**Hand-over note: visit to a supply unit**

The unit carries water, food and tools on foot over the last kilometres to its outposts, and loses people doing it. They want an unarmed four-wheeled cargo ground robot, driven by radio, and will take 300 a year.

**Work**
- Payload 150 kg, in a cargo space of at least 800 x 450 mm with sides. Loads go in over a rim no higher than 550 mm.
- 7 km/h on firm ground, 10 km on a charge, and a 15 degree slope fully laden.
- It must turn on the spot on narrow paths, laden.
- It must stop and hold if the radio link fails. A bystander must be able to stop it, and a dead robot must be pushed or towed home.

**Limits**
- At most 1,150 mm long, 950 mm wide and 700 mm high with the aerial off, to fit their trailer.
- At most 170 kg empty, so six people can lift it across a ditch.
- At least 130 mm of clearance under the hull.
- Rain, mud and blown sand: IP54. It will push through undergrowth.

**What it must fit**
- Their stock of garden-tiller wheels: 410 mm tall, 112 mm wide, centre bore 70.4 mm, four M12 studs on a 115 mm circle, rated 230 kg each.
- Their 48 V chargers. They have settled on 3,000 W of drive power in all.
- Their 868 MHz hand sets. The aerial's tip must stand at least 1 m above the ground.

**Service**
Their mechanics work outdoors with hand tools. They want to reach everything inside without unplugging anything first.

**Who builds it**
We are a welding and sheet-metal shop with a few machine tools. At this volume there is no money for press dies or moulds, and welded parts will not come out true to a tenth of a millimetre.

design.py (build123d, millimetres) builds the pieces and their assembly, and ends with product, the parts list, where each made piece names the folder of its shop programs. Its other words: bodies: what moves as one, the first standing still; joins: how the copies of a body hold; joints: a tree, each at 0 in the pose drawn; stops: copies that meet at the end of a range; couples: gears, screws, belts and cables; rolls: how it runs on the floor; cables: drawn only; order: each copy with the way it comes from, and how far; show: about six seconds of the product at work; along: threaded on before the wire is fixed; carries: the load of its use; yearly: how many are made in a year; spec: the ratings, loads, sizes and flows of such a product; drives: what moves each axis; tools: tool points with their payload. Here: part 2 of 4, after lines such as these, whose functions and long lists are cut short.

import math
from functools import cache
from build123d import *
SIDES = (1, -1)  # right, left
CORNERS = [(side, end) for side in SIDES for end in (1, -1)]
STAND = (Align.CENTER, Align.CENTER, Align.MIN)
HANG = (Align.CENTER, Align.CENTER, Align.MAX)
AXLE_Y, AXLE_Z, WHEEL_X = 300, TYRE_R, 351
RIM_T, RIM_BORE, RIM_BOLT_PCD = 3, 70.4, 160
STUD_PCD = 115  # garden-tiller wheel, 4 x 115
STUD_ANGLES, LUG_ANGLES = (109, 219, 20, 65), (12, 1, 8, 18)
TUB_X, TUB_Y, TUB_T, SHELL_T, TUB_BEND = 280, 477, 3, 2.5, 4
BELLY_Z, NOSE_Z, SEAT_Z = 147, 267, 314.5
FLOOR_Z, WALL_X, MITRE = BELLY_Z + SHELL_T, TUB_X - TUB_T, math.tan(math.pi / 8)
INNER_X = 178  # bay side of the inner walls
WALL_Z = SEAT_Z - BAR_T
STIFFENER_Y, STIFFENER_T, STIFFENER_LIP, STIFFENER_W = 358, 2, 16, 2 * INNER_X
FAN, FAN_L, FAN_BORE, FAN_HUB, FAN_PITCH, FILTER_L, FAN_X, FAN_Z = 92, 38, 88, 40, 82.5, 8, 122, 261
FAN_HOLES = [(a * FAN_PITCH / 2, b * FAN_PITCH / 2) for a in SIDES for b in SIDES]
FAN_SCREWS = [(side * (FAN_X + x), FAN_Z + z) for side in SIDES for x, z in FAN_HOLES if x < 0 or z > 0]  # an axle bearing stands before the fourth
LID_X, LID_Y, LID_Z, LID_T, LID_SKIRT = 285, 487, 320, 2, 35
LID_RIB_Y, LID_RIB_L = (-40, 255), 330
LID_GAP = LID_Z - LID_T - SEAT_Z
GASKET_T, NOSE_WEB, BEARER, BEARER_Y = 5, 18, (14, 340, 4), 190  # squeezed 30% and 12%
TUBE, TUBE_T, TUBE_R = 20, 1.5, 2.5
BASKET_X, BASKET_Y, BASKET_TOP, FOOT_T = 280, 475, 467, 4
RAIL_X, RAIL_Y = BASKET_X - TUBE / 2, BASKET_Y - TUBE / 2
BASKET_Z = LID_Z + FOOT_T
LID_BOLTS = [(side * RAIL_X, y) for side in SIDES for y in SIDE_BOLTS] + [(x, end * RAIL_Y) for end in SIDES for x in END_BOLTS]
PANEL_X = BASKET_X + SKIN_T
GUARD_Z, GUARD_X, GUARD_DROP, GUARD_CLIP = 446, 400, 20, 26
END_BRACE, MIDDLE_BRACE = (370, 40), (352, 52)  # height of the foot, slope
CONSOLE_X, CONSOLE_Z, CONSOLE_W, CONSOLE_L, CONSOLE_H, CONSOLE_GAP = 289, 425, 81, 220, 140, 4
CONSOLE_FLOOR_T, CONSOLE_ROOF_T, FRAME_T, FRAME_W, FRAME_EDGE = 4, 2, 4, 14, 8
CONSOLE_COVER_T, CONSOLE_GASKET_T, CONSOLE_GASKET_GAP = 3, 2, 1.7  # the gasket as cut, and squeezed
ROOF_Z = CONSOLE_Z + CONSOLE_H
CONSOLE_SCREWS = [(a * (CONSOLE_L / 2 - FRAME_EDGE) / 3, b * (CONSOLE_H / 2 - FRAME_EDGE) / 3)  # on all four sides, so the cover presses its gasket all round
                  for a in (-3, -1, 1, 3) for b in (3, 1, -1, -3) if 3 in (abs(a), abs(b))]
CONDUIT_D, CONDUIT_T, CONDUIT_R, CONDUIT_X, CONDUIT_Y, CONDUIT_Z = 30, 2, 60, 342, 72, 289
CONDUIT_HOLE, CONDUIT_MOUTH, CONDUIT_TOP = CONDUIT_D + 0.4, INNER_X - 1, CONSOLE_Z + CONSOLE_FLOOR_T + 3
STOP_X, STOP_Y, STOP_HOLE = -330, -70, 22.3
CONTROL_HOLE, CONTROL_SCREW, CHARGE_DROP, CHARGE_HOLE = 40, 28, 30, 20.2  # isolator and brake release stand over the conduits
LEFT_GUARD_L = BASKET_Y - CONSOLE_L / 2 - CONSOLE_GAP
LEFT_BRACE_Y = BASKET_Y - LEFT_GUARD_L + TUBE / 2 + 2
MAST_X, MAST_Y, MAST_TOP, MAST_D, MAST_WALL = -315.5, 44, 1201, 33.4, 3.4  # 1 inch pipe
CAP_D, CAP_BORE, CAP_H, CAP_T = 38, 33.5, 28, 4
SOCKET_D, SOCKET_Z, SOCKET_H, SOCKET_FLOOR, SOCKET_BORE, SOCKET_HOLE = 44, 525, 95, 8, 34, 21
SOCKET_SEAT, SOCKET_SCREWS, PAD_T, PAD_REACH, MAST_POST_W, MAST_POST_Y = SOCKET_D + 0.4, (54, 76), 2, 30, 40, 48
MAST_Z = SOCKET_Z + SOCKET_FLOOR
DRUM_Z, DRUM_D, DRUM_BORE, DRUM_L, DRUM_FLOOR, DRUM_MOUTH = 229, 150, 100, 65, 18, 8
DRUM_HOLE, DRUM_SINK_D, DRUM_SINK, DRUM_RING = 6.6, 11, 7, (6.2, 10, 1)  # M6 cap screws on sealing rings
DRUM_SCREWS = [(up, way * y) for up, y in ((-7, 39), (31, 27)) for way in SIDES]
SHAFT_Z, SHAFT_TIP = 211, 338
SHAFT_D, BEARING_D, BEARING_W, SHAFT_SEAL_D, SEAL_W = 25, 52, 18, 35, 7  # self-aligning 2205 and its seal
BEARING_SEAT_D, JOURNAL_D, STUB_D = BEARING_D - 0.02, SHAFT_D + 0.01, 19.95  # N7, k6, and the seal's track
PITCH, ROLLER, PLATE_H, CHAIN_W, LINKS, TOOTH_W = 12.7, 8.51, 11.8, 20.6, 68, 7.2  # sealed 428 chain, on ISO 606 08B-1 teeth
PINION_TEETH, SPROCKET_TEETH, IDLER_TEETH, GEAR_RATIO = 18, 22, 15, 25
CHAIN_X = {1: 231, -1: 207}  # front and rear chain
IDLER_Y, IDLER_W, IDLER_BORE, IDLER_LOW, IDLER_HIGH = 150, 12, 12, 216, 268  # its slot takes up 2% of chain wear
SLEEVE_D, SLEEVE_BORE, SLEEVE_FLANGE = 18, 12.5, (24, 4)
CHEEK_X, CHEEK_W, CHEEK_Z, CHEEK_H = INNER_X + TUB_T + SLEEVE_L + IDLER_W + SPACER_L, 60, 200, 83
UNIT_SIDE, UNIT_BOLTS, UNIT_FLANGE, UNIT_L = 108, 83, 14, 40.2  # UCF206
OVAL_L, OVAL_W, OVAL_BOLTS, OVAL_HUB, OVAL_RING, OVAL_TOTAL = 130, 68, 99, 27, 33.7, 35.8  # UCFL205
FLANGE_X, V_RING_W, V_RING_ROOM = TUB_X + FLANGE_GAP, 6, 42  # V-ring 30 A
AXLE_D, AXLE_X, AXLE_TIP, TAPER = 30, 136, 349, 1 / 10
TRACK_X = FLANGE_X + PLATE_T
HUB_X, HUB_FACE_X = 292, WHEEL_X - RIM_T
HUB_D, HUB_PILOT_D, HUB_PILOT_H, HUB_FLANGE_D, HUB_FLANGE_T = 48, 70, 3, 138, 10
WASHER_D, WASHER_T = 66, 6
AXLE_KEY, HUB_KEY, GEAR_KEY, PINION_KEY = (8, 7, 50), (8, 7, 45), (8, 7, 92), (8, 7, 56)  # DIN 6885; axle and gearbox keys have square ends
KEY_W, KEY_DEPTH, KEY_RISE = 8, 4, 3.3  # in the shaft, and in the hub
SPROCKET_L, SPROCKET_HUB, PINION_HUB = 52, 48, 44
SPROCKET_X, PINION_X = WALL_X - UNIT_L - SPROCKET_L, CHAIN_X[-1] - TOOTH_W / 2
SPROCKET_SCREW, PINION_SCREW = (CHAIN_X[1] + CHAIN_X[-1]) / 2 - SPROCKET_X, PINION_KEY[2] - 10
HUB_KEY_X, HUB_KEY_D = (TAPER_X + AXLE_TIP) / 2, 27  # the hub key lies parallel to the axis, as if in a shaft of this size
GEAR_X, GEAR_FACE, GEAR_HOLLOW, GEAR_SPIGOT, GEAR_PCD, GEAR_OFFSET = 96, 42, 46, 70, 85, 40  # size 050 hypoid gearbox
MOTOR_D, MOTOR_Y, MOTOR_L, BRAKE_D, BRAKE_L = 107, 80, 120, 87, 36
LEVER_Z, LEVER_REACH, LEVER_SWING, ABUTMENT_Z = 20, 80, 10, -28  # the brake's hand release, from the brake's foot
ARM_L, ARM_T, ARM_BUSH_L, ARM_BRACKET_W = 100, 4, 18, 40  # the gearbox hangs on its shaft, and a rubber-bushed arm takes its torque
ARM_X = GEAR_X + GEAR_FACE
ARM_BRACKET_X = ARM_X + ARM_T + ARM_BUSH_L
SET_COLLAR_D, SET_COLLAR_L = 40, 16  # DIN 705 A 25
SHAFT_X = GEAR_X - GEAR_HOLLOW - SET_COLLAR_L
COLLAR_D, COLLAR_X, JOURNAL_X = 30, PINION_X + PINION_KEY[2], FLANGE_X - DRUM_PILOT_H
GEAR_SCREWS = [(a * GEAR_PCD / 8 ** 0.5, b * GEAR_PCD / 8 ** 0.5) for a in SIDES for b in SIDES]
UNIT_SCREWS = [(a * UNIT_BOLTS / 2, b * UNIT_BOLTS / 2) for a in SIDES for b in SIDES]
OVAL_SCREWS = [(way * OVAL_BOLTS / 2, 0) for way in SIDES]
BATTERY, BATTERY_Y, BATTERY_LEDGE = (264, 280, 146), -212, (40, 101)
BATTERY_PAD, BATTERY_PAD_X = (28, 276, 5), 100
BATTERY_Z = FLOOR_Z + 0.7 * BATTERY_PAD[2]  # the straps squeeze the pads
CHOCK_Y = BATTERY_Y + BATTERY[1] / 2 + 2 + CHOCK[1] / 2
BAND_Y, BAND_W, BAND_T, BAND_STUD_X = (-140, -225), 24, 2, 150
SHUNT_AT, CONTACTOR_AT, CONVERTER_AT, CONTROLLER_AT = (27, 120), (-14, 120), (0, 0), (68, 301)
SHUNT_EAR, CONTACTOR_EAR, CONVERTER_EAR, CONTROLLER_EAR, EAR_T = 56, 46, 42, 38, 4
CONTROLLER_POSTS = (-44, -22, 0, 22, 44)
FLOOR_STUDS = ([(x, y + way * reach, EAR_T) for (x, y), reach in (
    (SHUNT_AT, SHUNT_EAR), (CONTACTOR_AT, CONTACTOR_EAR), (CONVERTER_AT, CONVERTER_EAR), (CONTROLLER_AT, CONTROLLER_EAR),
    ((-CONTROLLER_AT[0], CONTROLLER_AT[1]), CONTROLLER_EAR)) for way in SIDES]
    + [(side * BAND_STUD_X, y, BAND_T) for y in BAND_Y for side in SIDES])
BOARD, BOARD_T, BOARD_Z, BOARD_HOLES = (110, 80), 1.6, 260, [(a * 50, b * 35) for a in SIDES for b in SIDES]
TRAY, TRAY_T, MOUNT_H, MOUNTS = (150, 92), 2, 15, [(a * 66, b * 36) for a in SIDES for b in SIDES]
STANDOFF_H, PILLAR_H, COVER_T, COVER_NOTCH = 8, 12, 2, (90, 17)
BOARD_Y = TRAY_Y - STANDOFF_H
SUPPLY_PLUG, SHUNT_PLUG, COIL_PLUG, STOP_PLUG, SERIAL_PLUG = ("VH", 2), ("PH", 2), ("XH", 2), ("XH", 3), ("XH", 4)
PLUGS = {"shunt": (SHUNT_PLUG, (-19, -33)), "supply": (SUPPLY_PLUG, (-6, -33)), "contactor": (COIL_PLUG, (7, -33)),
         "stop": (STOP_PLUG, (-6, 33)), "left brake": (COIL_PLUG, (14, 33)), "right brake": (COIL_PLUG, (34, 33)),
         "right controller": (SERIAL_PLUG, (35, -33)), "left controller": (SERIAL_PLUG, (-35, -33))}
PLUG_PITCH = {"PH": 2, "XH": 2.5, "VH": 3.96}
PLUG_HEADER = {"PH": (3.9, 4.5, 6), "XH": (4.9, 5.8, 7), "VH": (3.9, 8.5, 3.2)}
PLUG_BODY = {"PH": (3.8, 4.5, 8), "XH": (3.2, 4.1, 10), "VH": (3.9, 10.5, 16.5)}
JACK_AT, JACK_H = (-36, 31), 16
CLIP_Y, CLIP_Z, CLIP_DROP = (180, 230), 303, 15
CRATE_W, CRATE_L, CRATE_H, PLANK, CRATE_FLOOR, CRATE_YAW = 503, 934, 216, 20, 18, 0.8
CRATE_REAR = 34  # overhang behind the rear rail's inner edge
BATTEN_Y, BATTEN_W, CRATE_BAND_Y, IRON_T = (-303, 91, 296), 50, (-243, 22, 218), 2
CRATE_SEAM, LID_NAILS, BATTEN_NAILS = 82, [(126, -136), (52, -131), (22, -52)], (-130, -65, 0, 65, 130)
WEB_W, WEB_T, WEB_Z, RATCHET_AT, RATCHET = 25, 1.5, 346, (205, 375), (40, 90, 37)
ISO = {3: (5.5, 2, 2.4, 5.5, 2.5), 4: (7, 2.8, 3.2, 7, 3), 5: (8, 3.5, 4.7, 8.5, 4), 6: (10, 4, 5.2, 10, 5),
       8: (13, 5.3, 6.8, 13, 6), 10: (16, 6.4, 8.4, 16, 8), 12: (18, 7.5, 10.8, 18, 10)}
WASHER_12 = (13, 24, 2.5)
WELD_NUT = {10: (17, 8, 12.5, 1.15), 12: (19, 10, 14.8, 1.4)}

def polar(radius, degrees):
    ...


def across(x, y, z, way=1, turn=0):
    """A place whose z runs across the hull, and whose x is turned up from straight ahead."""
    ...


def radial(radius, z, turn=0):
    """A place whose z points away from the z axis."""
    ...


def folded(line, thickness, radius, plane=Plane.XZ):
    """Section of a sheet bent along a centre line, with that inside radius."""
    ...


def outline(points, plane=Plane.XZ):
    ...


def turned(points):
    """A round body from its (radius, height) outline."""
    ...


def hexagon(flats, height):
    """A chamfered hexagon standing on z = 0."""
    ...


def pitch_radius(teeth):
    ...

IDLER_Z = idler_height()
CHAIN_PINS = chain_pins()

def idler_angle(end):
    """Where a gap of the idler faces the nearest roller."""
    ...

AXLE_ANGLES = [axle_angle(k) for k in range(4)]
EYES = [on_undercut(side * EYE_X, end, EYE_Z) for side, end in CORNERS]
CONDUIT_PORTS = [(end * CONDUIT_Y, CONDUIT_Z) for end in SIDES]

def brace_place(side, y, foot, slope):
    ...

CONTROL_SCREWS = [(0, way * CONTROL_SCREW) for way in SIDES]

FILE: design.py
UNIT_RING, GRUB_IN, GRUB_TURNS = 39.7, 5, (120, 240)  # both set screws bear on the shaft, clear of its keyway


def insert(bore, outside, low, top):
    """The inner ring of a flange unit."""
    with BuildPart() as inner:
        with Locations((0, 0, low)):
            Cylinder(outside / 2, top - low, align=STAND)
        Hole(bore / 2)
        chamfer(inner.edges().filter_by(GeomType.CIRCLE), 0.6)
        with Locations(*[radial(0, top - GRUB_IN, turn) for turn in GRUB_TURNS]):
            Cylinder(3, outside, align=STAND, mode=Mode.SUBTRACT)
    return inner.part


@cache
def make_bearing_insert():
    return insert(AXLE_D, UNIT_RING, 2.1, UNIT_L)


@cache
def make_oval_insert():
    return insert(SHAFT_D, OVAL_RING, 1.7, OVAL_TOTAL)


def ring(bore, outside, width):
    with BuildPart() as part:
        Cylinder(outside / 2, width, align=STAND)
        Hole(bore / 2)
    return part.part


@cache
def make_shaft_bearing_outer():
    return ring(31.1, BEARING_D, BEARING_W)


@cache
def make_shaft_bearing_inner():
    return ring(SHAFT_D, 31, BEARING_W)


def lip_seal(shaft, outside):
    """The air side lies on z = 0."""
    r, h = shaft / 2, (outside - shaft) / 2
    case = [(0.93, 0), (1, 0.1), (1, 0.9), (0.93, 1), (0.76, 1), (0.72, 0.95), (0.72, 0.28)]
    lips = [(0.3, 0.28), (0.25, 0.42), (0.36, 0.8), (0.3, 0.95), (0.23, 0.95), (0, 0.72), (0.2, 0.28), (0, 0.1), (0, 0.04), (0.22, 0)]
    return turned([(r + a * h, b * SEAL_W) for a, b in case] + [(r + a * SEAL_W, b * SEAL_W) for a, b in lips])


@cache
def make_axle_seal():
    """V-ring: it turns with the axle, and its lip presses on the face at z = 0."""
    r, bore = AXLE_D / 2, AXLE_D / 2 - 0.6  # it is stretched onto the axle
    return turned([(bore, V_RING_W), (r + 3, V_RING_W), (r + 4, 3.2), (r + 1.6, 3.2), (r + 4.8, -0.1), (r + 3.8, -0.7), (bore, 2.8)])


@cache
def make_shaft_seal():
    return lip_seal(STUB_D, SHAFT_SEAL_D)


def toothed(teeth):
    """A sprocket's outline, with a gap toward +x."""
    pitch_r, seat, flank = pitch_radius(teeth), 0.505 * ROLLER + 0.1, 0.12 * ROLLER * (teeth + 2)
    top, half = pitch_r + 0.3 * ROLLER, 70 - 45 / teeth
    end, centre = (Vector(pitch_r, 0) + Vector(polar(r, 180 - half)) for r in (seat, seat + flank))
    on, tip = (centre + Vector(polar(flank, step - half)) for step in (math.degrees(3 / flank), math.degrees(6 / flank)))
    with BuildSketch() as gap:
        with BuildLine():
            ThreePointArc(end, (pitch_r - seat, 0), (end.X, -end.Y))
            ThreePointArc(end, on, tip)
            ThreePointArc((end.X, -end.Y), (on.X, -on.Y), (tip.X, -tip.Y))
            Polyline(tip, (top + 2, tip.Y), (top + 2, -tip.Y), (tip.X, -tip.Y))
        make_face()
    with BuildSketch() as wheel:
        Circle(top)
        with PolarLocations(0, teeth):
            add(gap.sketch, mode=Mode.SUBTRACT)
    return wheel.sketch


def sprocket(teeth, bore, hub, length, rows, screw_z):
    """The hub stands on z = 0, its keyway toward +x; one set screw bears on the key, one on the shaft."""
    with BuildPart() as wheel:
        Cylinder(hub / 2, length, align=STAND)
        for z in rows:
            extrude(Plane.XY.offset(z) * toothed(teeth), TOOTH_W / 2, both=True)
        Hole(bore / 2)
        Box(bore / 2 + KEY_RISE, KEY_W, length, align=(Align.MIN, Align.CENTER, Align.MIN), mode=Mode.SUBTRACT)
        with Locations(*[radial(0, screw_z, turn) for turn in (0, 90)]):
            Cylinder(3, hub / 2, align=STAND, mode=Mode.SUBTRACT)
    return wheel.part


@cache
def make_axle_sprocket(end):
    return sprocket(SPROCKET_TEETH, AXLE_D, SPROCKET_HUB, SPROCKET_L, [CHAIN_X[end] - SPROCKET_X], SPROCKET_SCREW)


@cache
def make_drive_sprocket():
    return sprocket(PINION_TEETH, SHAFT_D, PINION_HUB, PINION_KEY[2], [x - PINION_X for x in CHAIN_X.values()], PINION_SCREW)


@cache
def make_idler():
    with BuildPart() as idler:
        extrude(toothed(IDLER_TEETH), TOOTH_W / 2, both=True)
        Cylinder(PINION_HUB / 2, IDLER_W - 0.6)
        Hole(SLEEVE_D / 2 + 0.05)
    return idler.part


@cache
def make_idler_bearing():
    return ring(IDLER_BORE, SLEEVE_D, IDLER_W)


@cache
def make_set_collar():
    with BuildPart() as collar:
        add(ring(SHAFT_D, SET_COLLAR_D, SET_COLLAR_L))
        with Locations(radial(0, SET_COLLAR_L / 2)):
            Cylinder(4, SET_COLLAR_D, align=STAND, mode=Mode.SUBTRACT)
    return collar.part


@cache
def make_chain():
    links = [Location((p + q) / 2, (0, 0, math.degrees(math.atan2(q.Y - p.Y, q.X - p.X)))) for p, q in zip(CHAIN_PINS, CHAIN_PINS[1:] + CHAIN_PINS[:1])]
    with BuildSketch() as plate:
        Rectangle(PITCH, 9.4)
        with GridLocations(PITCH, 0, 2, 1):
            Circle(PLATE_H / 2)
    with BuildPart() as chain:
        with Locations(*CHAIN_PINS):
            Cylinder(ROLLER / 2, 15)
            Cylinder(2.25, CHAIN_W)
        for first, inside in ((0, 4), (1, 7.3)):  # inner plates, then outer ones; the sealing rings lie between them
            for way in SIDES:
                with BuildSketch(Plane.XY.offset(way * inside)):
                    with Locations(*links[first::2]):
                        add(plate.sketch)
                extrude(amount=way * 1.8)
    return chain.part


@cache
def make_key(width, height, length, square=False):
    with BuildPart() as key:
        with BuildSketch():
            (Rectangle if square else SlotOverall)(length, width)
        extrude(amount=height)
    return key.part


def motor_plane(y=0):
    """On the motor's axis, z pointing ahead."""
    return Plane((0, y, GEAR_OFFSET), x_dir=(1, 0, 0), z_dir=(0, 1, 0))


@cache
def make_gearbox_case():
    """x is the output axis."""
    with BuildPart() as case:
        with BuildSketch(Plane.YZ):
            with Locations((0, 12.5)):
                RectangleRounded(120, 135, 8)
        extrude(amount=GEAR_FACE - 7, both=True)
        with Locations(*[(0, y, 80) for y in range(-45, 46, 15)]):  # cooling ribs
            Box(2 * GEAR_FACE, 8, 12, mode=Mode.SUBTRACT)
        with Locations(across(0, 0, 0)):
            Cylinder(51, 2 * GEAR_FACE)
            Cylinder(GEAR_SPIGOT / 2, 2 * GEAR_FACE + 5)
            Cylinder(GEAR_OFFSET - 11, 30, mode=Mode.SUBTRACT)
            Cylinder(20.05, 3 * GEAR_FACE, mode=Mode.SUBTRACT)
        with Locations(motor_plane()):
            add(turned([(0, 60), (30, 60), (30, MOTOR_Y - 10), (52.5, MOTOR_Y - 10), (52.5, MOTOR_Y), (0, MOTOR_Y)]))
            with Locations((0, 0, MOTOR_Y - 10)):
                with PolarLocations(GEAR_PCD / 2, 4, 45):  # heads of the motor's screws
                    Cylinder(5, 6, align=HANG)
            with Locations((0, 0, -50)):
                Cylinder(12.55, MOTOR_Y + 50, align=STAND, mode=Mode.SUBTRACT)
    return case.part


@cache
def make_crown_wheel():
    with BuildPart() as wheel:
        Cylinder(20, 2 * GEAR_HOLLOW)
        Cylinder(GEAR_OFFSET - 13, 28)
        Hole(SHAFT_D / 2)
        Box(SHAFT_D / 2 + KEY_RISE, KEY_W, 2 * GEAR_HOLLOW, align=(Align.MIN, Align.CENTER, Align.CENTER), mode=Mode.SUBTRACT)
    return wheel.part


@cache
def make_input_shaft():
    return turned([(0, -49.5), (12.5, -49.5), (12.5, MOTOR_Y - 0.5), (7, MOTOR_Y - 0.5), (7, MOTOR_Y - 30), (0, MOTOR_Y - 30)])


@cache
def make_torque_arm():
    """It comes bolted to the gearbox's face, on z = 0, and reaches toward +x."""
    with BuildPart() as arm:
        with BuildSketch():
            Circle(51)
            Polygon((17, -48), (ARM_L + 6, -17), (ARM_L + 6, 17), (17, 48), align=None)
            with Locations((ARM_L, 0)):
                Circle(18)
                Circle(13, mode=Mode.SUBTRACT)
            Circle(GEAR_SPIGOT / 2 + 0.1, mode=Mode.SUBTRACT)
        extrude(amount=ARM_T)
        with Locations(*[(x, y, ARM_T) for x, y in GEAR_SCREWS]):
            add(hexagon(*ISO[8][:2]))
        with Locations((ARM_L, 0, ARM_T)):  # rubber bush between two steel sleeves
            add(turned([(5.25, 0), (17, 0), (17, ARM_BUSH_L - 3), (9, ARM_BUSH_L - 3), (9, ARM_BUSH_L), (5.25, ARM_BUSH_L)]))
    return arm.part


LEAD_BLOCK, LEAD_DROP, LEAD_Y = (44, 30, 30), 62, 105  # under the motor; the leads leave its front


@cache
def make_motor_stator():
    with BuildPart() as motor:
        Cylinder(MOTOR_D / 2, MOTOR_L, align=STAND)
        with Locations((0, 0, MOTOR_L / 2)):
            with PolarLocations(MOTOR_D / 2, 18):  # cooling ribs
                Box(8, 7, MOTOR_L - 30, mode=Mode.SUBTRACT)
        with Locations((0, LEAD_DROP, LEAD_Y)):
            Box(*LEAD_BLOCK, align=HANG)
        with Locations((0, 0, MOTOR_L / 2)):
            Cylinder(28.5, MOTOR_L - 36, mode=Mode.SUBTRACT)
        Hole(7.05)
    return motor.part


@cache
def make_motor_rotor():
    with BuildPart() as rotor:
        with Locations((0, 0, -30)):
            Cylinder(7, MOTOR_L + 48, align=STAND)
        with Locations((0, 0, MOTOR_L / 2)):
            Cylinder(28, MOTOR_L - 37)
    return rotor.part


@cache
def make_brake_body():
    with BuildPart() as brake:
        add(turned([(39, 0), (BRAKE_D / 2, 0), (BRAKE_D / 2, BRAKE_L - 1), (BRAKE_D / 2 - 1, BRAKE_L), (0, BRAKE_L), (0, 20), (12.5, 20), (12.5, 6.2), (39, 6.2)]))
        with Locations((0, 0, BRAKE_L)):
            with PolarLocations(36, 3, 90):
                Cylinder(3.5, 4, align=STAND)
        out = MOTOR_D / 2 + 3  # the abutment of the release cable
        extrude(folded([(BRAKE_D / 2 - 1, 2), (out, 2), (out, ABUTMENT_Z), (LEVER_REACH + 8, ABUTMENT_Z)], 3, 1), 8, both=True)
        with Locations((LEVER_REACH, 0, ABUTMENT_Z)):
            Cylinder(2.75, 4, mode=Mode.SUBTRACT)
        with Locations(*[Location((0, way * BRAKE_D / 2, LEVER_Z), (90, 0, 0)) for way in SIDES]):
            Cylinder(3.05, 7, mode=Mode.SUBTRACT)
    return brake.part


@cache
def make_brake_lever():
    """A yoke that lifts the armature off the disc against the brake's springs."""
    inside = BRAKE_D / 2 + 2.5
    with BuildPart() as lever:
        with Locations((0, 0, LEVER_Z)):
            Cylinder(inside + 3, 12)
            Box(LEVER_REACH + 4, 10, 4, align=(Align.MIN, Align.CENTER, Align.CENTER))
            Cylinder(inside, 12, mode=Mode.SUBTRACT)
        split(bisect_by=Plane.YZ.offset(-6))
        with Locations(*[Location((0, way * (BRAKE_D / 2 + 0.5), LEVER_Z), (90, 0, 0)) for way in SIDES]):
            Cylinder(3, 7)
    return lever.part


@cache
def make_brake_disc():
    return turned([(7, 0.1), (31, 0.1), (31, 6.1), (12, 6.1), (12, 18), (7, 18)])


# ---------------------------------------------------------------- bought electrics
LUG_REACH, LUG_UP = 24, 5


def terminal(*turns):
    """A stud with its nut and a crimped ring lug toward each angle."""
    with BuildPart() as post:
        Cylinder(7.5, LUG_UP, align=STAND)
        add(hexagon(10, LUG_UP + 5))
        Cylinder(3, LUG_UP + 8, align=STAND)
        for turn in turns:
            with Locations(Pos(0, 0, LUG_UP) * Rot(0, 0, turn) * Rot(0, 90, 0)):
                Cylinder(4.5, LUG_REACH, align=STAND)
    return post.part


def ears(reach, width):
    """A base along y, with a hole for an M6 stud at each end."""
    with BuildPart() as base:
        with BuildSketch():
            RectangleRounded(width, 2 * reach + 14, 5)
            with Locations(*[(0, way * reach) for way in SIDES]):
                Circle(3.3, mode=Mode.SUBTRACT)
        extrude(amount=EAR_T)
    return base.part


POLE_X, POLE_Y, FUSE_H = 35, (BATTERY[1] - BATTERY_LEDGE[0]) / 2, 22
CHARGE_PORT, HANDLE_X, HANDLE_POCKET = (-90, POLE_Y - 4, BATTERY_LEDGE[1] + 8), 75, (70, 120, 36)


@cache
def make_battery():
    with BuildPart() as pack:
        Box(*BATTERY, align=STAND)
        fillet(pack.edges().filter_by(Axis.Y), 3)
        with Locations((0, BATTERY[1] / 2, BATTERY_LEDGE[1])):
            Box(BATTERY[0] + 2, 2 * BATTERY_LEDGE[0], BATTERY[2], align=STAND, mode=Mode.SUBTRACT)
        with Locations(*[(side * HANDLE_X, 0, BATTERY[2]) for side in SIDES]):  # two recessed handles
            Box(*HANDLE_POCKET, align=HANG, mode=Mode.SUBTRACT)
            Box(18, HANDLE_POCKET[1], 10, align=HANG)
        with Locations((POLE_X, POLE_Y, BATTERY_LEDGE[1])):
            add(terminal(90))
        with Locations((-POLE_X, POLE_Y, BATTERY_LEDGE[1])):
            Cylinder(4, 12, align=STAND)
        with Locations(CHARGE_PORT):  # XT60 charge plug
            Box(24, 32, 12)
    return pack.part


@cache
def make_fuse():
    with BuildPart() as fuse:
        Box(24, 24, FUSE_H, align=STAND)
        fillet(fuse.edges().filter_by(Axis.Z), 3)
        Cylinder(4, 14, align=STAND, mode=Mode.SUBTRACT)
        with Locations((0, 0, FUSE_H)):
            add(terminal(180))
    return fuse.part


ISOLATOR_DEEP, ISOLATOR_POST, RELEASE_DEEP, RELEASE_TURN = 26, 9.5, 46, 90


def panel_unit(depth):
    """A flange on z = 0 with a neck for its handle, and a body that hangs through the panel."""
    with BuildPart() as unit:
        with BuildSketch():
            SlotOverall(2 * CONTROL_SCREW + 14, 46, rotation=90)
            with Locations(*CONTROL_SCREWS):
                Circle(2.75, mode=Mode.SUBTRACT)
        extrude(amount=EAR_T)
        Cylinder(CONTROL_HOLE / 2 - 0.5, depth, align=HANG)
        Cylinder(14, 16, align=STAND)
        with Locations((0, 0, 6)):
            Cylinder(6.05, 10, align=STAND, mode=Mode.SUBTRACT)
            Cylinder(9.1, 3.4, align=STAND, mode=Mode.SUBTRACT)
    return unit.part


def panel_handle(length, off_centre):
    with BuildPart() as handle:
        with Locations((0, 0, 6.2)):
            Cylinder(6, 12, align=STAND)
            Cylinder(9, 3, align=STAND)
        with BuildSketch(Plane.XY.offset(16.2)):
            with Locations((off_centre, 0)):
                SlotOverall(length, 12)
        extrude(amount=20)
    return handle.part


@cache
def make_isolator():
    with BuildPart() as switch:
        add(panel_unit(ISOLATOR_DEEP))
        with Locations(*[Location((way * ISOLATOR_POST, 0, -ISOLATOR_DEEP), (0, 180, 0)) for way in SIDES]):
            add(terminal())
    return switch.part


@cache
def make_release_body():
    return panel_unit(RELEASE_DEEP)


@cache
def make_release_lever():
    """A quarter turn pulls both brakes open with about 40 N, and latches."""
    return panel_handle(76, 28)


@cache
def make_isolator_key():
    return panel_handle(44, 0)


SHUNT_H, SHUNT_POST, SHUNT_LUGS = 20, 22, (75, 125)


@cache
def make_shunt():
    with BuildPart() as shunt:
        add(ears(SHUNT_EAR, 26))
        Box(26, 2 * SHUNT_POST + 22, SHUNT_H - 10, align=STAND)
        Box(16, 2 * SHUNT_POST, SHUNT_H - 4, align=STAND)
        for way, turns in ((-1, (-90,)), (1, SHUNT_LUGS)):
            with Locations((0, way * SHUNT_POST)):
                Box(20, 20, SHUNT_H, align=STAND)
                with Locations((0, 0, SHUNT_H)):
                    add(terminal(*turns))
    return shunt.part


CONTACTOR_D, CONTACTOR_H, CONTACTOR_POST, CONTACTOR_LUGS = 52, 72, 13, (60, 105)


@cache
def make_contactor():
    with BuildPart() as contactor:
        add(ears(CONTACTOR_EAR, 30))
        Cylinder(CONTACTOR_D / 2, CONTACTOR_H, align=STAND)
        for way, turns in ((-1, (-90,)), (1, CONTACTOR_LUGS)):
            with Locations((0, way * CONTACTOR_POST, CONTACTOR_H)):
                add(terminal(*turns))
        with Locations((15, 0, CONTACTOR_H)):  # precharge resistor
            Box(8, 26, 8, align=STAND)
    return contactor.part


CONVERTER = (54, 64, 20)


@cache
def make_converter():
    with BuildPart() as converter:
        add(ears(CONVERTER_EAR, CONVERTER[0]))
        Box(*CONVERTER, align=STAND)
        with Locations((0, 0, CONVERTER[2])):
            with GridLocations(8, 0, 6, 1):
                Box(4, CONVERTER[1], 6, mode=Mode.SUBTRACT)
    return converter.part


CONTROLLER, CONTROLLER_ROW, CONTROLLER_PLUG_Z, CONTROLLER_PLUG_L = (116, 58, 40), -5, 20, 10
CONTROLLER_PLUGS = {"link": -42, "data": -18, "hall": 18, "enable": 42}


@cache
def make_motor_controller():
    with BuildPart() as controller:
        add(ears(CONTROLLER_EAR, CONTROLLER[0]))
        Box(*CONTROLLER, align=STAND)
        with Locations(*[(0, y, CONTROLLER[2]) for y in (13, 22)]):
            Box(CONTROLLER[0], 5, 12, mode=Mode.SUBTRACT)
        with Locations(*[(x, CONTROLLER_ROW, CONTROLLER[2]) for x in CONTROLLER_POSTS]):
            add(terminal(-90))
        with Locations(*[(x, -CONTROLLER[1] / 2, CONTROLLER_PLUG_Z) for x in CONTROLLER_PLUGS.values()]):  # keyed plugs
            Box(14, 2 * CONTROLLER_PLUG_L, 8)
    return controller.part


def fan_blank(length):
    with BuildPart() as blank:
        with BuildSketch():
            RectangleRounded(FAN, FAN, 4)
            with Locations(*FAN_HOLES):
                Circle(2, mode=Mode.SUBTRACT)
        extrude(amount=length)
    return blank.part


@cache
def make_fan_frame():
    """It blows toward -z, past the four struts of its motor."""
    with BuildPart() as frame:
        add(fan_blank(FAN_L))
        Hole(FAN_BORE / 2)
        Cylinder(FAN_HUB / 2, 3, align=STAND)
        with PolarLocations(0, 2, angular_range=180):
            Box(FAN_BORE + 1, 4, 3, align=STAND)
    return frame.part


@cache
def make_fan_rotor():
    with BuildPart() as rotor:
        with Locations((0, 0, FAN_L / 2 + 1)):
            Cylinder(FAN_HUB / 2, FAN_L - 5)
            with PolarLocations(FAN_HUB / 2 + 9, 7):
                Box(26, 1.5, 30, rotation=(35, 0, 0))
    return rotor.part


@cache
def make_filter_mat():
    """Open fleece: it passes the air, and keeps out sand and spray."""
    with BuildPart() as mat:
        with BuildSketch():
            RectangleRounded(FAN_BORE, FAN_BORE, 20)
        extrude(amount=FILTER_L - 2)
    return mat.part


@cache
def make_air_filter():
    with BuildPart() as grille:
        add(fan_blank(FILTER_L))
        add(make_filter_mat(), mode=Mode.SUBTRACT)
        with GridLocations(9, 0, 8, 1):
            Box(7, 72, FILTER_L, align=STAND, mode=Mode.SUBTRACT)
    return grille.part


@cache
def make_connector(series, pins):
    """JST header with its plug."""
    with BuildPart() as connector:
        for ends, width, height in (PLUG_HEADER[series], PLUG_BODY[series]):
            Box((pins - 1) * PLUG_PITCH[series] + ends, width, height, align=STAND)
    return connector.part


@cache
def make_antenna_jack():
    with BuildPart() as jack:
        Box(6.4, 6.4, 2, align=STAND)
        Cylinder(3.1, JACK_H, align=STAND)
        with Locations((0, 0, 6)):
            add(hexagon(8, 7))
    return jack.part


@cache
def make_rubber_mount():
    with BuildPart() as mount:
        Cylinder(7.5, MOUNT_H, align=STAND)
        with Locations((0, 0, MOUNT_H / 2)):
            Cylinder(2, MOUNT_H + 20)
    return mount.part


@cache
def make_pillar():
    with BuildPart() as pillar:
        add(hexagon(5.5, PILLAR_H))
        Cylinder(1.5, 6, align=HANG)
        with Locations((0, 0, PILLAR_H)):
            Cylinder(1.5, 7, align=HANG, mode=Mode.SUBTRACT)
    return pillar.part


STOP_TRAVEL = 5


@cache
def make_stop_button():
    with BuildPart() as body:
        Cylinder(29.5 / 2, 11, align=STAND)
        Cylinder(11, 13, align=HANG)
        with Locations((0, 0, 5)):
            Cylinder(9.15, 6, align=STAND, mode=Mode.SUBTRACT)
    return body.part


@cache
def make_stop_head():
    with BuildPart() as head:
        with Locations((0, 0, 20)):
            Cylinder(20, 19, align=STAND)
        fillet(head.edges().group_by(Axis.Z)[-1], 9)
        with Locations((0, 0, 5 + STOP_TRAVEL)):
            Cylinder(9, 12, align=STAND)
    return head.part


@cache
def make_stop_contacts():
    with BuildPart() as contacts:
        with Locations((0, 0, -13)):
            Box(29.5, 29.5, 6, align=HANG)
            with GridLocations(10, 0, 2, 1):
                Box(9.7, 38, 34, align=HANG)
    return contacts.part


@cache
def make_charge_socket():
    """Panel socket under its screw cap."""
    return turned([(0, -15), (5, -15), (5, -10), (10, -10), (10, 0), (12, 0), (12, 14), (11, 15), (0, 15)])


@cache
def make_panel_nut(thread, flats, height):
    with BuildPart() as nut:
        add(hexagon(flats, height))
        Hole(thread / 2)
    return nut.part


@cache
def make_grommet():
    """Its flange lies on a conduit's end."""
    bore = CONDUIT_D / 2 - CONDUIT_T
    return turned([(bore - 1.5, -6), (bore, -6), (bore, 0), (CONDUIT_D / 2, 0), (CONDUIT_D / 2, 2), (bore - 1.5, 2)])


@cache
def make_cable_clip():
    """P-clip: its screw is at the origin, its loop hangs toward -x."""
    with BuildPart() as clip:
        with Locations((-3, 0)):
            Box(22, 15, 2, align=STAND)
        with Locations(Location((-CLIP_DROP - 1, 0, 8), (90, 0, 0))):
            Cylinder(8, 15)
            Cylinder(6, 15, mode=Mode.SUBTRACT)
        Hole(3.2)
    return clip.part


# ---------------------------------------------------------------- standard fasteners
@cache
def make_hex_bolt(d, length):
    with BuildPart() as bolt:
        add(hexagon(*ISO[d][:2]))
        add(turned([(0, 0), (0, -length), (d / 2 - 0.6, -length), (d / 2, 0.6 - length), (d / 2, 0)]))
    return bolt.part


@cache
def make_cap_screw(d, length):
    with BuildPart() as screw:
        add(turned([(0, d), (0, -length), (d / 2 - 0.4, -length), (d / 2, 0.4 - length), (d / 2, 0), (ISO[d][3] / 2, 0), (ISO[d][3] / 2, 0.9 * d), (0.45 * ISO[d][3], d)]))
        with BuildSketch(Plane.XY.offset(d)):
            RegularPolygon(ISO[d][4] / math.sqrt(3), 6)
        extrude(amount=-0.55 * d, mode=Mode.SUBTRACT)
    return screw.part


@cache
def make_set_screw(d, length):
    with BuildPart() as screw:
        add(turned([(0, 0), (0, -length), (d / 2 - 0.6, -length), (d / 2, 0.6 - length), (d / 2, 0)]))
        with BuildSketch():
            RegularPolygon(d / 2 / math.sqrt(3), 6)
        extrude(amount=-2.3, mode=Mode.SUBTRACT)
    return screw.part


@cache
def make_lock_nut(d, height):
    flats, _, body = ISO[d][:3]
    with BuildPart() as nut:
        add(hexagon(flats, body))
        with Locations((0, 0, body)):
            Cone(0.47 * flats, 0.4 * flats, height - body, align=STAND)
        Hole(d / 2)
    return nut.part


@cache
def make_flange_nut(d, flats, flange):
    with BuildPart() as nut:
        add(hexagon(flats, d))
        add(turned([(0, 0), (flange / 2, 0), (flange / 2, 0.15 * d), (flats / 2 - 0.1, d / 3), (0, d / 3)]))
        Hole(d / 2)
    return nut.part


@cache
def make_weld_nut(d):
    flats, height, collar, collar_h = WELD_NUT[d]
    with BuildPart() as nut:
        add(hexagon(flats, height))
        Cylinder(collar / 2, collar_h, align=HANG)
        Hole(d / 2)
    return nut.part


@cache
def make_washer(bore, outside, thickness):
    return ring(bore, outside, thickness)


@cache
def make_clinch_nut(d, outside, height, shank):
    return turned([(d / 2, -0.9), (shank / 2, -0.9), (shank / 2, 0), (outside / 2, 0), (outside / 2, height), (d / 2, height)])


@cache
def make_clinch_stud():
    return turned([(0, 0), (3, 0), (3, 15.4), (2.4, 16), (0, 16)])


@cache
def make_towing_eye():
    with BuildPart() as eye:
        add(turned([(0, -17), (4.1, -17), (5, -16.1), (5, 0), (12.5, 0), (12.5, 3.6), (2.9, 8), (0, 8)]))
        with Locations(Location((0, 0, 22.5), (90, 0, 0))):
            Torus(17.5, 5)
    return eye.part


# ---------------------------------------------------------------- cargo
def rivets(heights):
    """Round heads on a face at z = 0, in a row along x."""
    with BuildPart() as heads:
        with Locations(*[(x, 0, -6) for x in heights]):
            Sphere(9, rotation=(0, 0, 45))
        split(bisect_by=Plane.XY.offset(-0.5))
    return heads.part


@cache
def make_crate_body():
    with BuildPart() as body:
        Box(CRATE_W, CRATE_L, CRATE_H, align=STAND)
        with Locations((0, 0, CRATE_FLOOR)):
            Box(CRATE_W - 2 * PLANK, CRATE_L - 2 * PLANK, CRATE_H, align=STAND, mode=Mode.SUBTRACT)
        with BuildSketch(Plane.XY.offset(CRATE_FLOOR)):  # seam over the floor boards
            Rectangle(CRATE_W + 2, CRATE_L + 2)
            Rectangle(CRATE_W - 5, CRATE_L - 5, mode=Mode.SUBTRACT)
        extrude(amount=2, mode=Mode.SUBTRACT)
        with Locations(*[(k * CRATE_W / 4, end * CRATE_L / 2) for k in (-1, 0, 1) for end in SIDES]):
            Box(2, 8, CRATE_FLOOR, align=STAND, mode=Mode.SUBTRACT)
        with Locations((0, -CRATE_L / 2, CRATE_SEAM)):  # the rear wall is of two boards
            Box(CRATE_W - 2 * IRON_LEG, 4, 1.5, mode=Mode.SUBTRACT)
    return body.part


BATTEN_END, BATTEN_TAPER = 9, 75


@cache
def make_crate_lid():
    half = CRATE_W / 2
    with BuildPart() as lid:
        Box(CRATE_W, CRATE_L, PLANK, align=STAND)
        chamfer(lid.edges().filter_by(Plane.XY), 2.5)
        with Locations((0, 0, PLANK)):  # seams between its four boards
            with GridLocations(CRATE_W / 4, 0, 3, 1):
                Box(3, CRATE_L, 16, mode=Mode.SUBTRACT)
        for y in BATTEN_Y:
            section = [(half, PLANK - 3), (half, PLANK + BATTEN_END), (half - BATTEN_TAPER, 2 * PLANK)]
            extrude(outline(section + [(-x, z) for x, z in section[::-1]], Plane.XZ.offset(-y)), BATTEN_W / 2, both=True)
        with Locations(*[(x, y, PLANK) for x, y in LID_NAILS], *[(x, y + 12 * (-1) ** k, 2 * PLANK) for y in BATTEN_Y for k, x in enumerate(BATTEN_NAILS)]):
            Hole(3.5, 1.5)  # sunk nail heads
    return lid.part

IRON_RIVETS, IRON_LEG = (46, 98, 150, 200), 46


@cache
def make_crate_corner():
    """Round the crate's corner at the origin; the crate lies toward -x and -y."""
    with BuildPart() as iron:
        extrude(outline([(IRON_T, IRON_T), (-IRON_LEG, IRON_T), (-IRON_LEG, 0), (0, 0), (0, -IRON_LEG), (IRON_T, -IRON_LEG)], Plane.XY.offset(28)), 186)
        with Locations(Plane((IRON_T, -IRON_LEG / 2, 0), x_dir=(0, 0, 1), z_dir=(1, 0, 0)), Plane((-IRON_LEG / 2, IRON_T, 0), x_dir=(0, 0, 1), z_dir=(0, 1, 0))):
            add(rivets(IRON_RIVETS))
    return iron.part


@cache
def make_crate_band():
    """x is up the crate's side."""
    with BuildPart() as band:
        with Locations((102, 0)):
            Box(168, 26, IRON_T, align=STAND)
        with Locations((0, 0, IRON_T)):
            add(rivets((49, 110, 171)))
    return band.part


def crate_leaf():
    """x is up from the crate's rim; the leaf folds over the batten, and has three rivets at each end."""
    top, slope = PLANK + BATTEN_END, (PLANK - BATTEN_END) / BATTEN_TAPER
    section = [(-70, 0), (top, 0), (top + 60 * slope, -60), (top + 60 * slope + 3, -60), (top + 1, 1), (top - 2, 3), (-70, 3)]
    with BuildPart() as leaf:
        extrude(outline(section), 22, both=True)
        with Locations((-55, -11, 3), (-55, 11, 3), (-22, 0, 3)):
            Cylinder(4, 1, align=STAND)
        with Locations(*[Location((top + back * slope + 2.5, y, -back), (0, 90, 0)) for y, back in ((-11, 20), (11, 20), (0, 48))]):
            Cylinder(4, 3)
    return leaf.part


@cache
def make_crate_hinge():
    with BuildPart() as hinge:
        add(crate_leaf())
        with Locations(Location((6, 0, 7), (90, 0, 0))):
            Cylinder(6.5, 46)
            Cylinder(3.5, 58)
    return hinge.part


@cache
def make_crate_latch():
    with BuildPart() as latch:
        add(crate_leaf())
        with Locations((-24, 0)):  # its lever
            Box(60, 12, 12, align=STAND)
    return latch.part


@cache
def make_strap():
    """Webbing on edge, round both middle posts and down to its ratchet."""
    x, y = (TUBE + WEB_T) / 2, BASKET_Y + WEB_T / 2
    start, stop = Vector(x, BASKET_Y - TUBE - 3, 0), Vector(RATCHET_AT[0] - RATCHET[0] / 2, RATCHET_AT[1] + 25, LID_Z + 3 - WEB_Z)
    with BuildPart() as strap:
        extrude(folded([(70, -310), (x, TUBE - y), (x, -y), (-x, -y), (-x, y), (x, y), (x, start.Y - 2)], WEB_T, 1.5, Plane.XY), WEB_W)
        loft([outline([(p.Y - WEB_T / 2, p.Z), (p.Y + WEB_T / 2, p.Z), (p.Y + WEB_T / 2, p.Z + WEB_W), (p.Y - WEB_T / 2, p.Z + WEB_W)], Plane.YZ.offset(p.X)) for p in (start, stop)])
    return strap.part


@cache
def make_ratchet():
    width, length, height = RATCHET
    with BuildPart() as ratchet:
        Box(*RATCHET, align=STAND)
        with Locations((0, 0, 3)):
            Box(width - 6, length, height, align=STAND, mode=Mode.SUBTRACT)
        with Locations(across(0, 20, height / 2)):
            Cylinder(13, width)
        with Locations(across(0, -35, height - 9)):
            Cylinder(6, width)
    return ratchet.part


@cache
def make_strap_hook():
    with BuildPart() as hook:
        with BuildLine(Plane.XZ) as path:
            FilletPolyline((0, 0), (-13, 30), (-13, 43), (-26, 38), radius=5)
        with BuildSketch(Plane(path.line @ 0, z_dir=path.line % 0)):
            Circle(3)
        sweep()
    return hook.part


@cache
def make_strap_toggle():
    with BuildPart() as toggle:
        Cylinder(5.5, 44, rotation=(0, 90, 0))
        fillet(toggle.edges().filter_by(GeomType.CIRCLE), 2)
    return toggle.part


def crate_place():
    """The crate lies cocked on three points: the rear rail, the mast post's top and the ratchet."""
    rail = Vector(BASKET_X - TUBE - 3.5, TUBE - BASKET_Y - TUBE_R, BASKET_TOP)
    post = Vector(MAST_POST_W - BASKET_X - 0.7, MAST_POST_Y + TUBE / 2 - 0.7, BASKET_TOP - TUBE)
    ratchet = Vector(RATCHET_AT[0] + RATCHET[0] / 2, RATCHET_AT[1] + RATCHET[1] / 2, LID_Z + RATCHET[2])
    up = (ratchet - rail).cross(post - rail).normalized()
    ahead = Vector(*polar(1, 90 + CRATE_YAW))
    ahead = (ahead - Vector(0, 0, ahead.dot(up) / up.Z)).normalized()
    right = ahead.cross(up)
    return Plane(rail - right * CRATE_W / 2 + ahead * (CRATE_L / 2 - CRATE_REAR), x_dir=right, z_dir=up).location


# ---------------------------------------------------------------- where the copies stand
def on_axles(x, way=1, turn=None):
    """One place a wheel, z outward (way 1) or inward; turned with the axle unless turn is given."""
    return [across(side * x, end * AXLE_Y, AXLE_Z, side * way, AXLE_ANGLES[k] if turn is None else turn) for k, (side, end) in enumerate(CORNERS)]


def on_shafts(x, way=1, z=SHAFT_Z, turn=0):
    return [across(side * x, 0, z, side * way, turn) for side in SIDES]


def on_idlers(x, way=1):
    return [across(side * x, end * IDLER_Y, IDLER_Z, side * way) for side, end in CORNERS]


def by_end(front, rear):
    """Of two rows of four places, the front corners of one and the rear corners of the other."""
    return [(front if end > 0 else rear)[k] for k, (_, end) in enumerate(CORNERS)]


def within(places, *spots):
    return [place * spot for place in places for spot in spots]


def on_board(plug):
    return [BOARD_AT * Pos(*at, BOARD_T) for kind, at in PLUGS.values() if kind == plug]


def in_turn(*rows):
    return [place for group in zip(*rows) for place in group]


def bolt_circle(pcd, start=0):
    return [Rot(0, 0, start + 90 * k) * Pos(pcd / 2, 0) for k in range(4)]


def key_place(shaft_d):
    return Plane((shaft_d / 2 - KEY_DEPTH, 0, 0), x_dir=(0, 0, 1), z_dir=(1, 0, 0)).location


def hub_screws(shaft_d, z):
    """M6 x 6 set screws: one on the key, one on the shaft."""
    return radial(shaft_d / 2 - KEY_DEPTH + AXLE_KEY[1] + 6, z), radial(shaft_d / 2 + 6, z, 90)


ALONG, UPRIGHT, OVER = Rot(0, 0, 90), Rot(0, 90, 0), Rot(180, 0, 0)
LOW_RAIL_Z, TOP_RAIL_Z, POST_Z = BASKET_Z + TUBE / 2, BASKET_TOP - TUBE / 2, (BASKET_Z + BASKET_TOP) / 2
OUTER_UNITS, INNER_UNITS = on_axles(WALL_X, -1, 90), on_axles(INNER_X, -1, 90)
INSERTS = in_turn(on_axles(WALL_X, -1), on_axles(INNER_X, -1))
OVALS, OVAL_INSERTS = on_shafts(INNER_X, -1), on_shafts(INNER_X, -1, turn=90)  # the middle shafts' keyways are up
SPROCKETS, PINIONS, SET_COLLARS = on_axles(SPROCKET_X), on_shafts(PINION_X, turn=90), on_shafts(SHAFT_X)
IDLERS = [across(side * CHAIN_X[end], end * IDLER_Y, IDLER_Z, side, idler_angle(end)) for side, end in CORNERS]
AT_WALL, AT_CHEEK = on_idlers(INNER_X + TUB_T), on_idlers(CHEEK_X, -1)
DRUMS, DRUM_SEATS = (on_shafts(x, z=DRUM_Z, turn=90) for x in (FLANGE_X, TUB_X))
GEARBOXES = [Pos(side * GEAR_X, 0, SHAFT_Z) for side in SIDES]
BRAKES = [box * motor_plane(MOTOR_Y + MOTOR_L).location * Rot(0, 0, 90 + 90 * side) for side, box in zip(SIDES, GEARBOXES)]  # levers inboard
ARMS = on_shafts(ARM_X, turn=180)
FANS, OUTLETS = ([Plane((side * FAN_X, end * (STIFFENER_Y + STIFFENER_T), FAN_Z), x_dir=(1, 0, 0), z_dir=(0, end, 0)).location for side in SIDES] for end in SIDES)
TYRES = [across(side * WHEEL_X, end * AXLE_Y, AXLE_Z, 1, LUG_ANGLES[k]) for k, (side, end) in enumerate(CORNERS)]
BOARD_AT = Plane((0, BOARD_Y, BOARD_Z), x_dir=(1, 0, 0), z_dir=(0, -1, 0)).location
FRAME_AT = across(-CONSOLE_X - CONSOLE_W, 0, CONSOLE_Z + CONSOLE_H / 2, -1, 180)
COVER_AT = FRAME_AT * Pos(0, 0, FRAME_T + CONSOLE_GASKET_GAP + CONSOLE_COVER_T)  # the cover's outer face
ISOLATOR, RELEASE, CHARGE = (COVER_AT * Pos(x, y) for x, y in ((CONDUIT_Y, 0), (-CONDUIT_Y, 0), (0, -CHARGE_DROP)))
STOP = Pos(STOP_X, STOP_Y, ROOF_Z)
CLIPS = [across(-INNER_X, y, CLIP_Z, 1, 90) for y in CLIP_Y]
CRATE = crate_place()


def crate_side(side, y, z):
    return CRATE * across(side * CRATE_W / 2, y, z, side, 90)


AT = {
    "Tub shell": [Pos()],
    "Right wall": [across(WALL_X, 0, 0)],
    "Left wall": [across(-TUB_X, 0, 0)],
    "Inner wall": [across(INNER_X, 0, 0), across(-INNER_X - TUB_T, 0, 0)],
    "Stiffener": [Pos(0, STIFFENER_Y)],
    "Rear stiffener": [Rot(0, 0, 180) * Pos(0, STIFFENER_Y)],
    "Side bar": [Pos(TUB_X, 0, SEAT_Z) * ALONG * OVER, Pos(-TUB_X, 0, WALL_Z) * ALONG],
    "End bar": [Rot(0, 0, turn) * Pos(0, TUB_Y, WALL_Z) for turn in (0, 180)],
    "Floor stud": [Pos(x, y, BELLY_Z) for x, y, _ in FLOOR_STUDS],
    "Floor nut": [Pos(x, y, FLOOR_Z + held) for x, y, held in FLOOR_STUDS],
    "Towing eye": EYES,
    "Eye boss": within(EYES, Pos(0, 0, -SHELL_T)),
    "Lid boss": [Pos(x, y, SEAT_Z + LID_GAP) for x, y in LID_BOLTS],
    "Lid gasket": [Pos(0, 0, SEAT_Z + LID_GAP - GASKET_T)],
    "Lid bearer": within([Pos(0, 0, LID_Z - LID_T - BEARER[2])], *[Pos(0, end * (STIFFENER_Y + STIFFENER_LIP / 2)) * ALONG for end in SIDES],
                         *[Pos(side * (INNER_X + TUB_T / 2), end * BEARER_Y) for side, end in CORNERS]),
    "Lid": [Pos(0, 0, LID_Z)],
    "Lid rib": [Pos(0, y, LID_Z - LID_T - TUBE / 2) for y in LID_RIB_Y],
    "Lid bolt": [Pos(x, y, BASKET_Z + TUBE) for x, y in LID_BOLTS],
    "Basket foot": [Pos(x, y, LID_Z) for x, y in LID_BOLTS],
    "Lower side rail": [Pos(side * RAIL_X, 0, LOW_RAIL_Z) * ALONG for side in SIDES],
    "Upper side rail": [Pos(side * RAIL_X, 0, TOP_RAIL_Z) * ALONG for side in SIDES],
    "Lower end rail": [Pos(0, end * RAIL_Y, LOW_RAIL_Z) for end in SIDES],
    "Upper end rail": [Pos(0, end * RAIL_Y, TOP_RAIL_Z) for end in SIDES],
    "Post": [Pos(side * RAIL_X, end * RAIL_Y, POST_Z) * UPRIGHT for side, end in CORNERS + [(0, 1), (0, -1)]],
    "Mast post": [Pos(MAST_POST_W / 2 - BASKET_X, MAST_POST_Y, POST_Z) * ALONG * UPRIGHT],
    "Side panel": [across(BASKET_X, 0, 0), across(-PANEL_X, 0, 0)],
    "Right mudguard": [Pos(PANEL_X, 0, GUARD_Z)],
    "Left mudguard": [Pos(-PANEL_X, end * (BASKET_Y - LEFT_GUARD_L / 2), GUARD_Z) * Rot(0, 0, 180) for end in SIDES],
    "End brace": [brace_place(side, end * (RAIL_Y - 2), *END_BRACE) for side, end in CORNERS],
    "Middle brace": [brace_place(side, y, *MIDDLE_BRACE) for side, y in ((1, 0), (-1, LEFT_BRACE_Y), (-1, -LEFT_BRACE_Y))],
    "Conduit": [Pos(-CONDUIT_MOUTH, y, z) for y, z in CONDUIT_PORTS],
    "Console floor": [Pos(-CONSOLE_X, 0, CONSOLE_Z)],
    "Console shell": [Pos(-CONSOLE_X, 0, CONSOLE_Z + CONSOLE_FLOOR_T)],
    "Console roof": [Pos(-CONSOLE_X, 0, ROOF_Z - CONSOLE_ROOF_T)],
    "Console frame": [FRAME_AT],
    "Console gasket": [FRAME_AT * Pos(0, 0, FRAME_T)],
    "Console cover": [COVER_AT * Pos(0, 0, -CONSOLE_COVER_T)],
    "Console screw": within([COVER_AT], *[Pos(x, y) for x, y in CONSOLE_SCREWS]),
    "Socket pad": [Pos(MAST_X, MAST_Y, SOCKET_Z + 3)],
    "Mast socket": [Pos(MAST_X, MAST_Y, SOCKET_Z)],
    "Mast": [Pos(MAST_X, MAST_Y, MAST_Z)],
    "Mast cap": [Pos(MAST_X, MAST_Y, MAST_TOP - CAP_H)],
    "Mast screw": [across(MAST_X - MAST_D / 2 - 10, MAST_Y, SOCKET_Z + z, -1) for z in SOCKET_SCREWS],
    "Mast boot": [Pos(MAST_X, MAST_Y, SOCKET_Z + SOCKET_H)],
    "Antenna": [Pos(MAST_X, MAST_Y, MAST_Z)],
    "Bearing plate": on_axles(FLANGE_X, 1, 90),
    "Bearing plate gasket": on_axles(TUB_X, 1, 90),
    "Axle seal": on_axles(TRACK_X),
    "Bearing housing": in_turn(OUTER_UNITS, INNER_UNITS),
    "Bearing insert": INSERTS,
    "Bearing screw": within(OUTER_UNITS, *[Pos(x, y, UNIT_FLANGE) for x, y in UNIT_SCREWS]),
    "Inner bearing screw": within(INNER_UNITS, *[Pos(x, y, UNIT_FLANGE) for x, y in UNIT_SCREWS]),
    "Bearing nut": within(on_axles(INNER_X + TUB_T, 1, 90), *[Pos(x, y) for x, y in UNIT_SCREWS]),
    "Insert set screw": within(INSERTS, *[radial(AXLE_D / 2 + 6, UNIT_L - GRUB_IN, turn) for turn in GRUB_TURNS]),
    "Axle": on_axles(AXLE_X),
    "Front sprocket": SPROCKETS[::2],
    "Rear sprocket": SPROCKETS[1::2],
    "Axle key": within(on_axles(SPROCKET_X + SPROCKET_L - AXLE_KEY[2] / 2), key_place(AXLE_D)),
    "Sprocket set screw": within(SPROCKETS, *hub_screws(AXLE_D, SPROCKET_SCREW)),
    "Hub key": within(on_axles(HUB_KEY_X), key_place(HUB_KEY_D)),
    "Hub boss": on_axles(HUB_X),
    "Hub flange": on_axles(HUB_FACE_X - HUB_FLANGE_T),
    "Wheel stud": within(on_axles(HUB_FACE_X - HUB_FLANGE_T, -1), *bolt_circle(STUD_PCD)),
    "End washer": on_axles(HUB_FACE_X + HUB_PILOT_H),
    "End bolt": on_axles(HUB_FACE_X + HUB_PILOT_H + WASHER_T),
    "Tyre": TYRES,
    "Inner tube": on_axles(WHEEL_X),
    "Outer rim": on_axles(WHEEL_X),
    "Inner rim": on_axles(WHEEL_X, -1),
    "Rim bolt": within(on_axles(WHEEL_X + RIM_T), *bolt_circle(RIM_BOLT_PCD, 45)),
    "Rim nut": within(on_axles(HUB_FACE_X, -1), *bolt_circle(RIM_BOLT_PCD, 45)),
    "Wheel nut": within(on_axles(WHEEL_X + RIM_T), *bolt_circle(STUD_PCD)),
    "Chain": [across(side * CHAIN_X[end], 0, SHAFT_Z, end, 90 - 90 * end) for side, end in CORNERS],
    "Idler": IDLERS,
    "Idler bearing": within(IDLERS, Pos(0, 0, -IDLER_W / 2)),
    "Idler sleeve": by_end(AT_WALL, AT_CHEEK),
    "Idler spacer": by_end(AT_CHEEK, AT_WALL),
    "Idler cheek": [Pos(side * CHEEK_X, end * IDLER_Y, CHEEK_Z) * Rot(0, 0, 90 - 90 * side) for side, end in CORNERS],
    "Idler nut": on_idlers(CHEEK_X + TUB_T),
    "Idler washer": on_idlers(INNER_X, -1),
    "Idler bolt": on_idlers(INNER_X - WASHER_12[2], -1),
    "Gearbox case": GEARBOXES,
    "Crown wheel": on_shafts(GEAR_X, turn=90),
    "Input shaft": within(GEARBOXES, motor_plane().location),
    "Motor stator": within(GEARBOXES, motor_plane(MOTOR_Y).location),
    "Motor rotor": within(GEARBOXES, motor_plane(MOTOR_Y).location),
    "Brake body": BRAKES,
    "Brake disc": BRAKES,
    "Brake lever": BRAKES,
    "Torque arm": ARMS,
    "Arm bolt": within(ARMS, Pos(ARM_L, 0, ARM_T) * OVER),
    "Arm nut": within(ARMS, Pos(ARM_L, 0, ARM_T + ARM_BUSH_L + TUB_T)),
    "Arm bracket": [Pos(side * ARM_BRACKET_X, -ARM_L, FLOOR_Z) * Rot(0, 0, 90 - 90 * side) for side in SIDES],
    "Oval housing": OVALS,
    "Oval insert": OVAL_INSERTS,
    "Oval set screw": within(OVAL_INSERTS, *[radial(SHAFT_D / 2 + 6, OVAL_TOTAL - GRUB_IN, turn) for turn in GRUB_TURNS]),
    "Oval washer": within(OVALS, *[Pos(x, y, UNIT_FLANGE) for x, y in OVAL_SCREWS]),
    "Oval bolt": within(OVALS, *[Pos(x, y, UNIT_FLANGE + WASHER_12[2]) for x, y in OVAL_SCREWS]),
    "Oval nut": within(OVALS, *[Pos(x, y, -TUB_T) * OVER for x, y in OVAL_SCREWS]),
    "Middle shaft": on_shafts(SHAFT_X, turn=90),
    "Gearbox key": within(on_shafts(GEAR_X, turn=90), key_place(SHAFT_D)),
    "Set collar": SET_COLLARS,
    "Collar screw": within(SET_COLLARS, radial(SHAFT_D / 2 + 8, SET_COLLAR_L / 2)),
    "Drive sprocket key": within(PINIONS, Pos(0, 0, PINION_KEY[2] / 2) * key_place(SHAFT_D)),
    "Drive sprocket": PINIONS,
    "Drive set screw": within(PINIONS, *hub_screws(SHAFT_D, PINION_SCREW)),
    "Side tube": DRUMS,
    "Side tube gasket": DRUM_SEATS,
    "Shaft bearing outer": on_shafts(JOURNAL_X),
    "Shaft bearing inner": on_shafts(JOURNAL_X),
    "Shaft seal": on_shafts(FLANGE_X + DRUM_FLOOR, -1),
    "Screw seal": within(DRUMS, *[Pos(x, y, DRUM_FLOOR - DRUM_SINK) for x, y in DRUM_SCREWS]),
    "Side tube screw": within(DRUMS, *[Pos(x, y, DRUM_FLOOR - DRUM_SINK + DRUM_RING[2]) for x, y in DRUM_SCREWS]),
    "Wall clinch nut": within(DRUM_SEATS, *[Pos(x, y, -TUB_T) * OVER for x, y in DRUM_SCREWS]),
    "Battery chock": [Pos(0, CHOCK_Y, FLOOR_Z)],
    "Battery pad": [Pos(side * BATTERY_PAD_X, BATTERY_Y, FLOOR_Z) for side in SIDES],
    "Battery": [Pos(0, BATTERY_Y, BATTERY_Z)],
    "Fuse": [Pos(-POLE_X, BATTERY_Y + POLE_Y, BATTERY_Z + BATTERY_LEDGE[1])],
    "Battery strap": [Pos(0, y, FLOOR_Z) for y in BAND_Y],
    "Isolator": [ISOLATOR],
    "Isolator key": [ISOLATOR],
    "Release body": [RELEASE],
    "Release lever": [RELEASE],
    "Clinch nut": within([ISOLATOR, RELEASE], *[Pos(x, y, -CONSOLE_COVER_T) * OVER for x, y in CONTROL_SCREWS]),
    "Small screw": within([ISOLATOR, RELEASE], *[Pos(x, y, EAR_T) for x, y in CONTROL_SCREWS]),
    "Fan frame": FANS,
    "Fan rotor": FANS,
    "Inlet filter": within(FANS, Pos(0, 0, FAN_L)),
    "Outlet filter": OUTLETS,
    "Inlet mat": within(FANS, Pos(0, 0, FAN_L)),
    "Outlet mat": OUTLETS,
    "Fan screw": [Pos(x, end * STIFFENER_Y, z) * Rot(90 * end, 0, 0) for end in SIDES for x, z in FAN_SCREWS],
    "Shunt": [Pos(*SHUNT_AT, FLOOR_Z)],
    "Contactor": [Pos(*CONTACTOR_AT, FLOOR_Z)],
    "Converter": [Pos(*CONVERTER_AT, FLOOR_Z)],
    "Motor controller": [Pos(side * CONTROLLER_AT[0], CONTROLLER_AT[1], FLOOR_Z) for side in SIDES],
    "Rubber mount": within([BOARD_AT], *[Pos(x, y, -STANDOFF_H - MOUNT_H) for x, y in MOUNTS]),
    "Mount clinch nut": within([BOARD_AT], *[Pos(x, y, -STANDOFF_H - MOUNT_H - STIFFENER_T) * OVER for x, y in MOUNTS]),
    "Mount nut": within([BOARD_AT], *[Pos(x, y, TRAY_T - STANDOFF_H) for x, y in MOUNTS]),
    "Control tray": [BOARD_AT * Pos(0, 0, -STANDOFF_H)],
    "Standoff": within([BOARD_AT], *[Pos(x, y, -STANDOFF_H) for x, y in BOARD_HOLES]),
    "Control board": [BOARD_AT],
    "Supply connector": on_board(SUPPLY_PLUG),
    "Shunt connector": on_board(SHUNT_PLUG),
    "Two-pin connector": on_board(COIL_PLUG),
    "Three-pin connector": on_board(STOP_PLUG),
    "Four-pin connector": on_board(SERIAL_PLUG),
    "Antenna jack": [BOARD_AT * Pos(*JACK_AT, BOARD_T)],
    "Pillar": within([BOARD_AT], *[Pos(x, y, BOARD_T) for x, y in BOARD_HOLES]),
    "Board cover": [BOARD_AT * Pos(0, 0, BOARD_T + PILLAR_H)],
    "Cover screw": within([BOARD_AT], *[Pos(x, y, BOARD_T + PILLAR_H + COVER_T) for x, y in BOARD_HOLES]),
    "Stop button": [STOP],
    "Stop head": [STOP],
    "Stop nut": [STOP * OVER * Pos(0, 0, CONSOLE_ROOF_T)],
    "Stop contacts": [STOP],
    "Charge socket": [CHARGE],
    "Socket nut": [CHARGE * OVER * Pos(0, 0, CONSOLE_COVER_T)],
    "Grommet": [across(-CONDUIT_MOUTH, y, z) for y, z in CONDUIT_PORTS] + [Pos(-CONDUIT_X, y, CONDUIT_TOP) for y, _ in CONDUIT_PORTS],
    "Clip stud": within(CLIPS, Pos(0, 0, -TUB_T)),
    "Cable clip": CLIPS,
    "Clip nut": within(CLIPS, Pos(0, 0, 2)),
    "Crate body": [CRATE],
    "Crate lid": [CRATE * Pos(0, 0, CRATE_H)],
    "Crate corner": [CRATE * Pos(side * CRATE_W / 2, end * CRATE_L / 2) * Rot(0, 0, turn) for (side, end), turn in zip(CORNERS, (0, -90, 90, 180))],
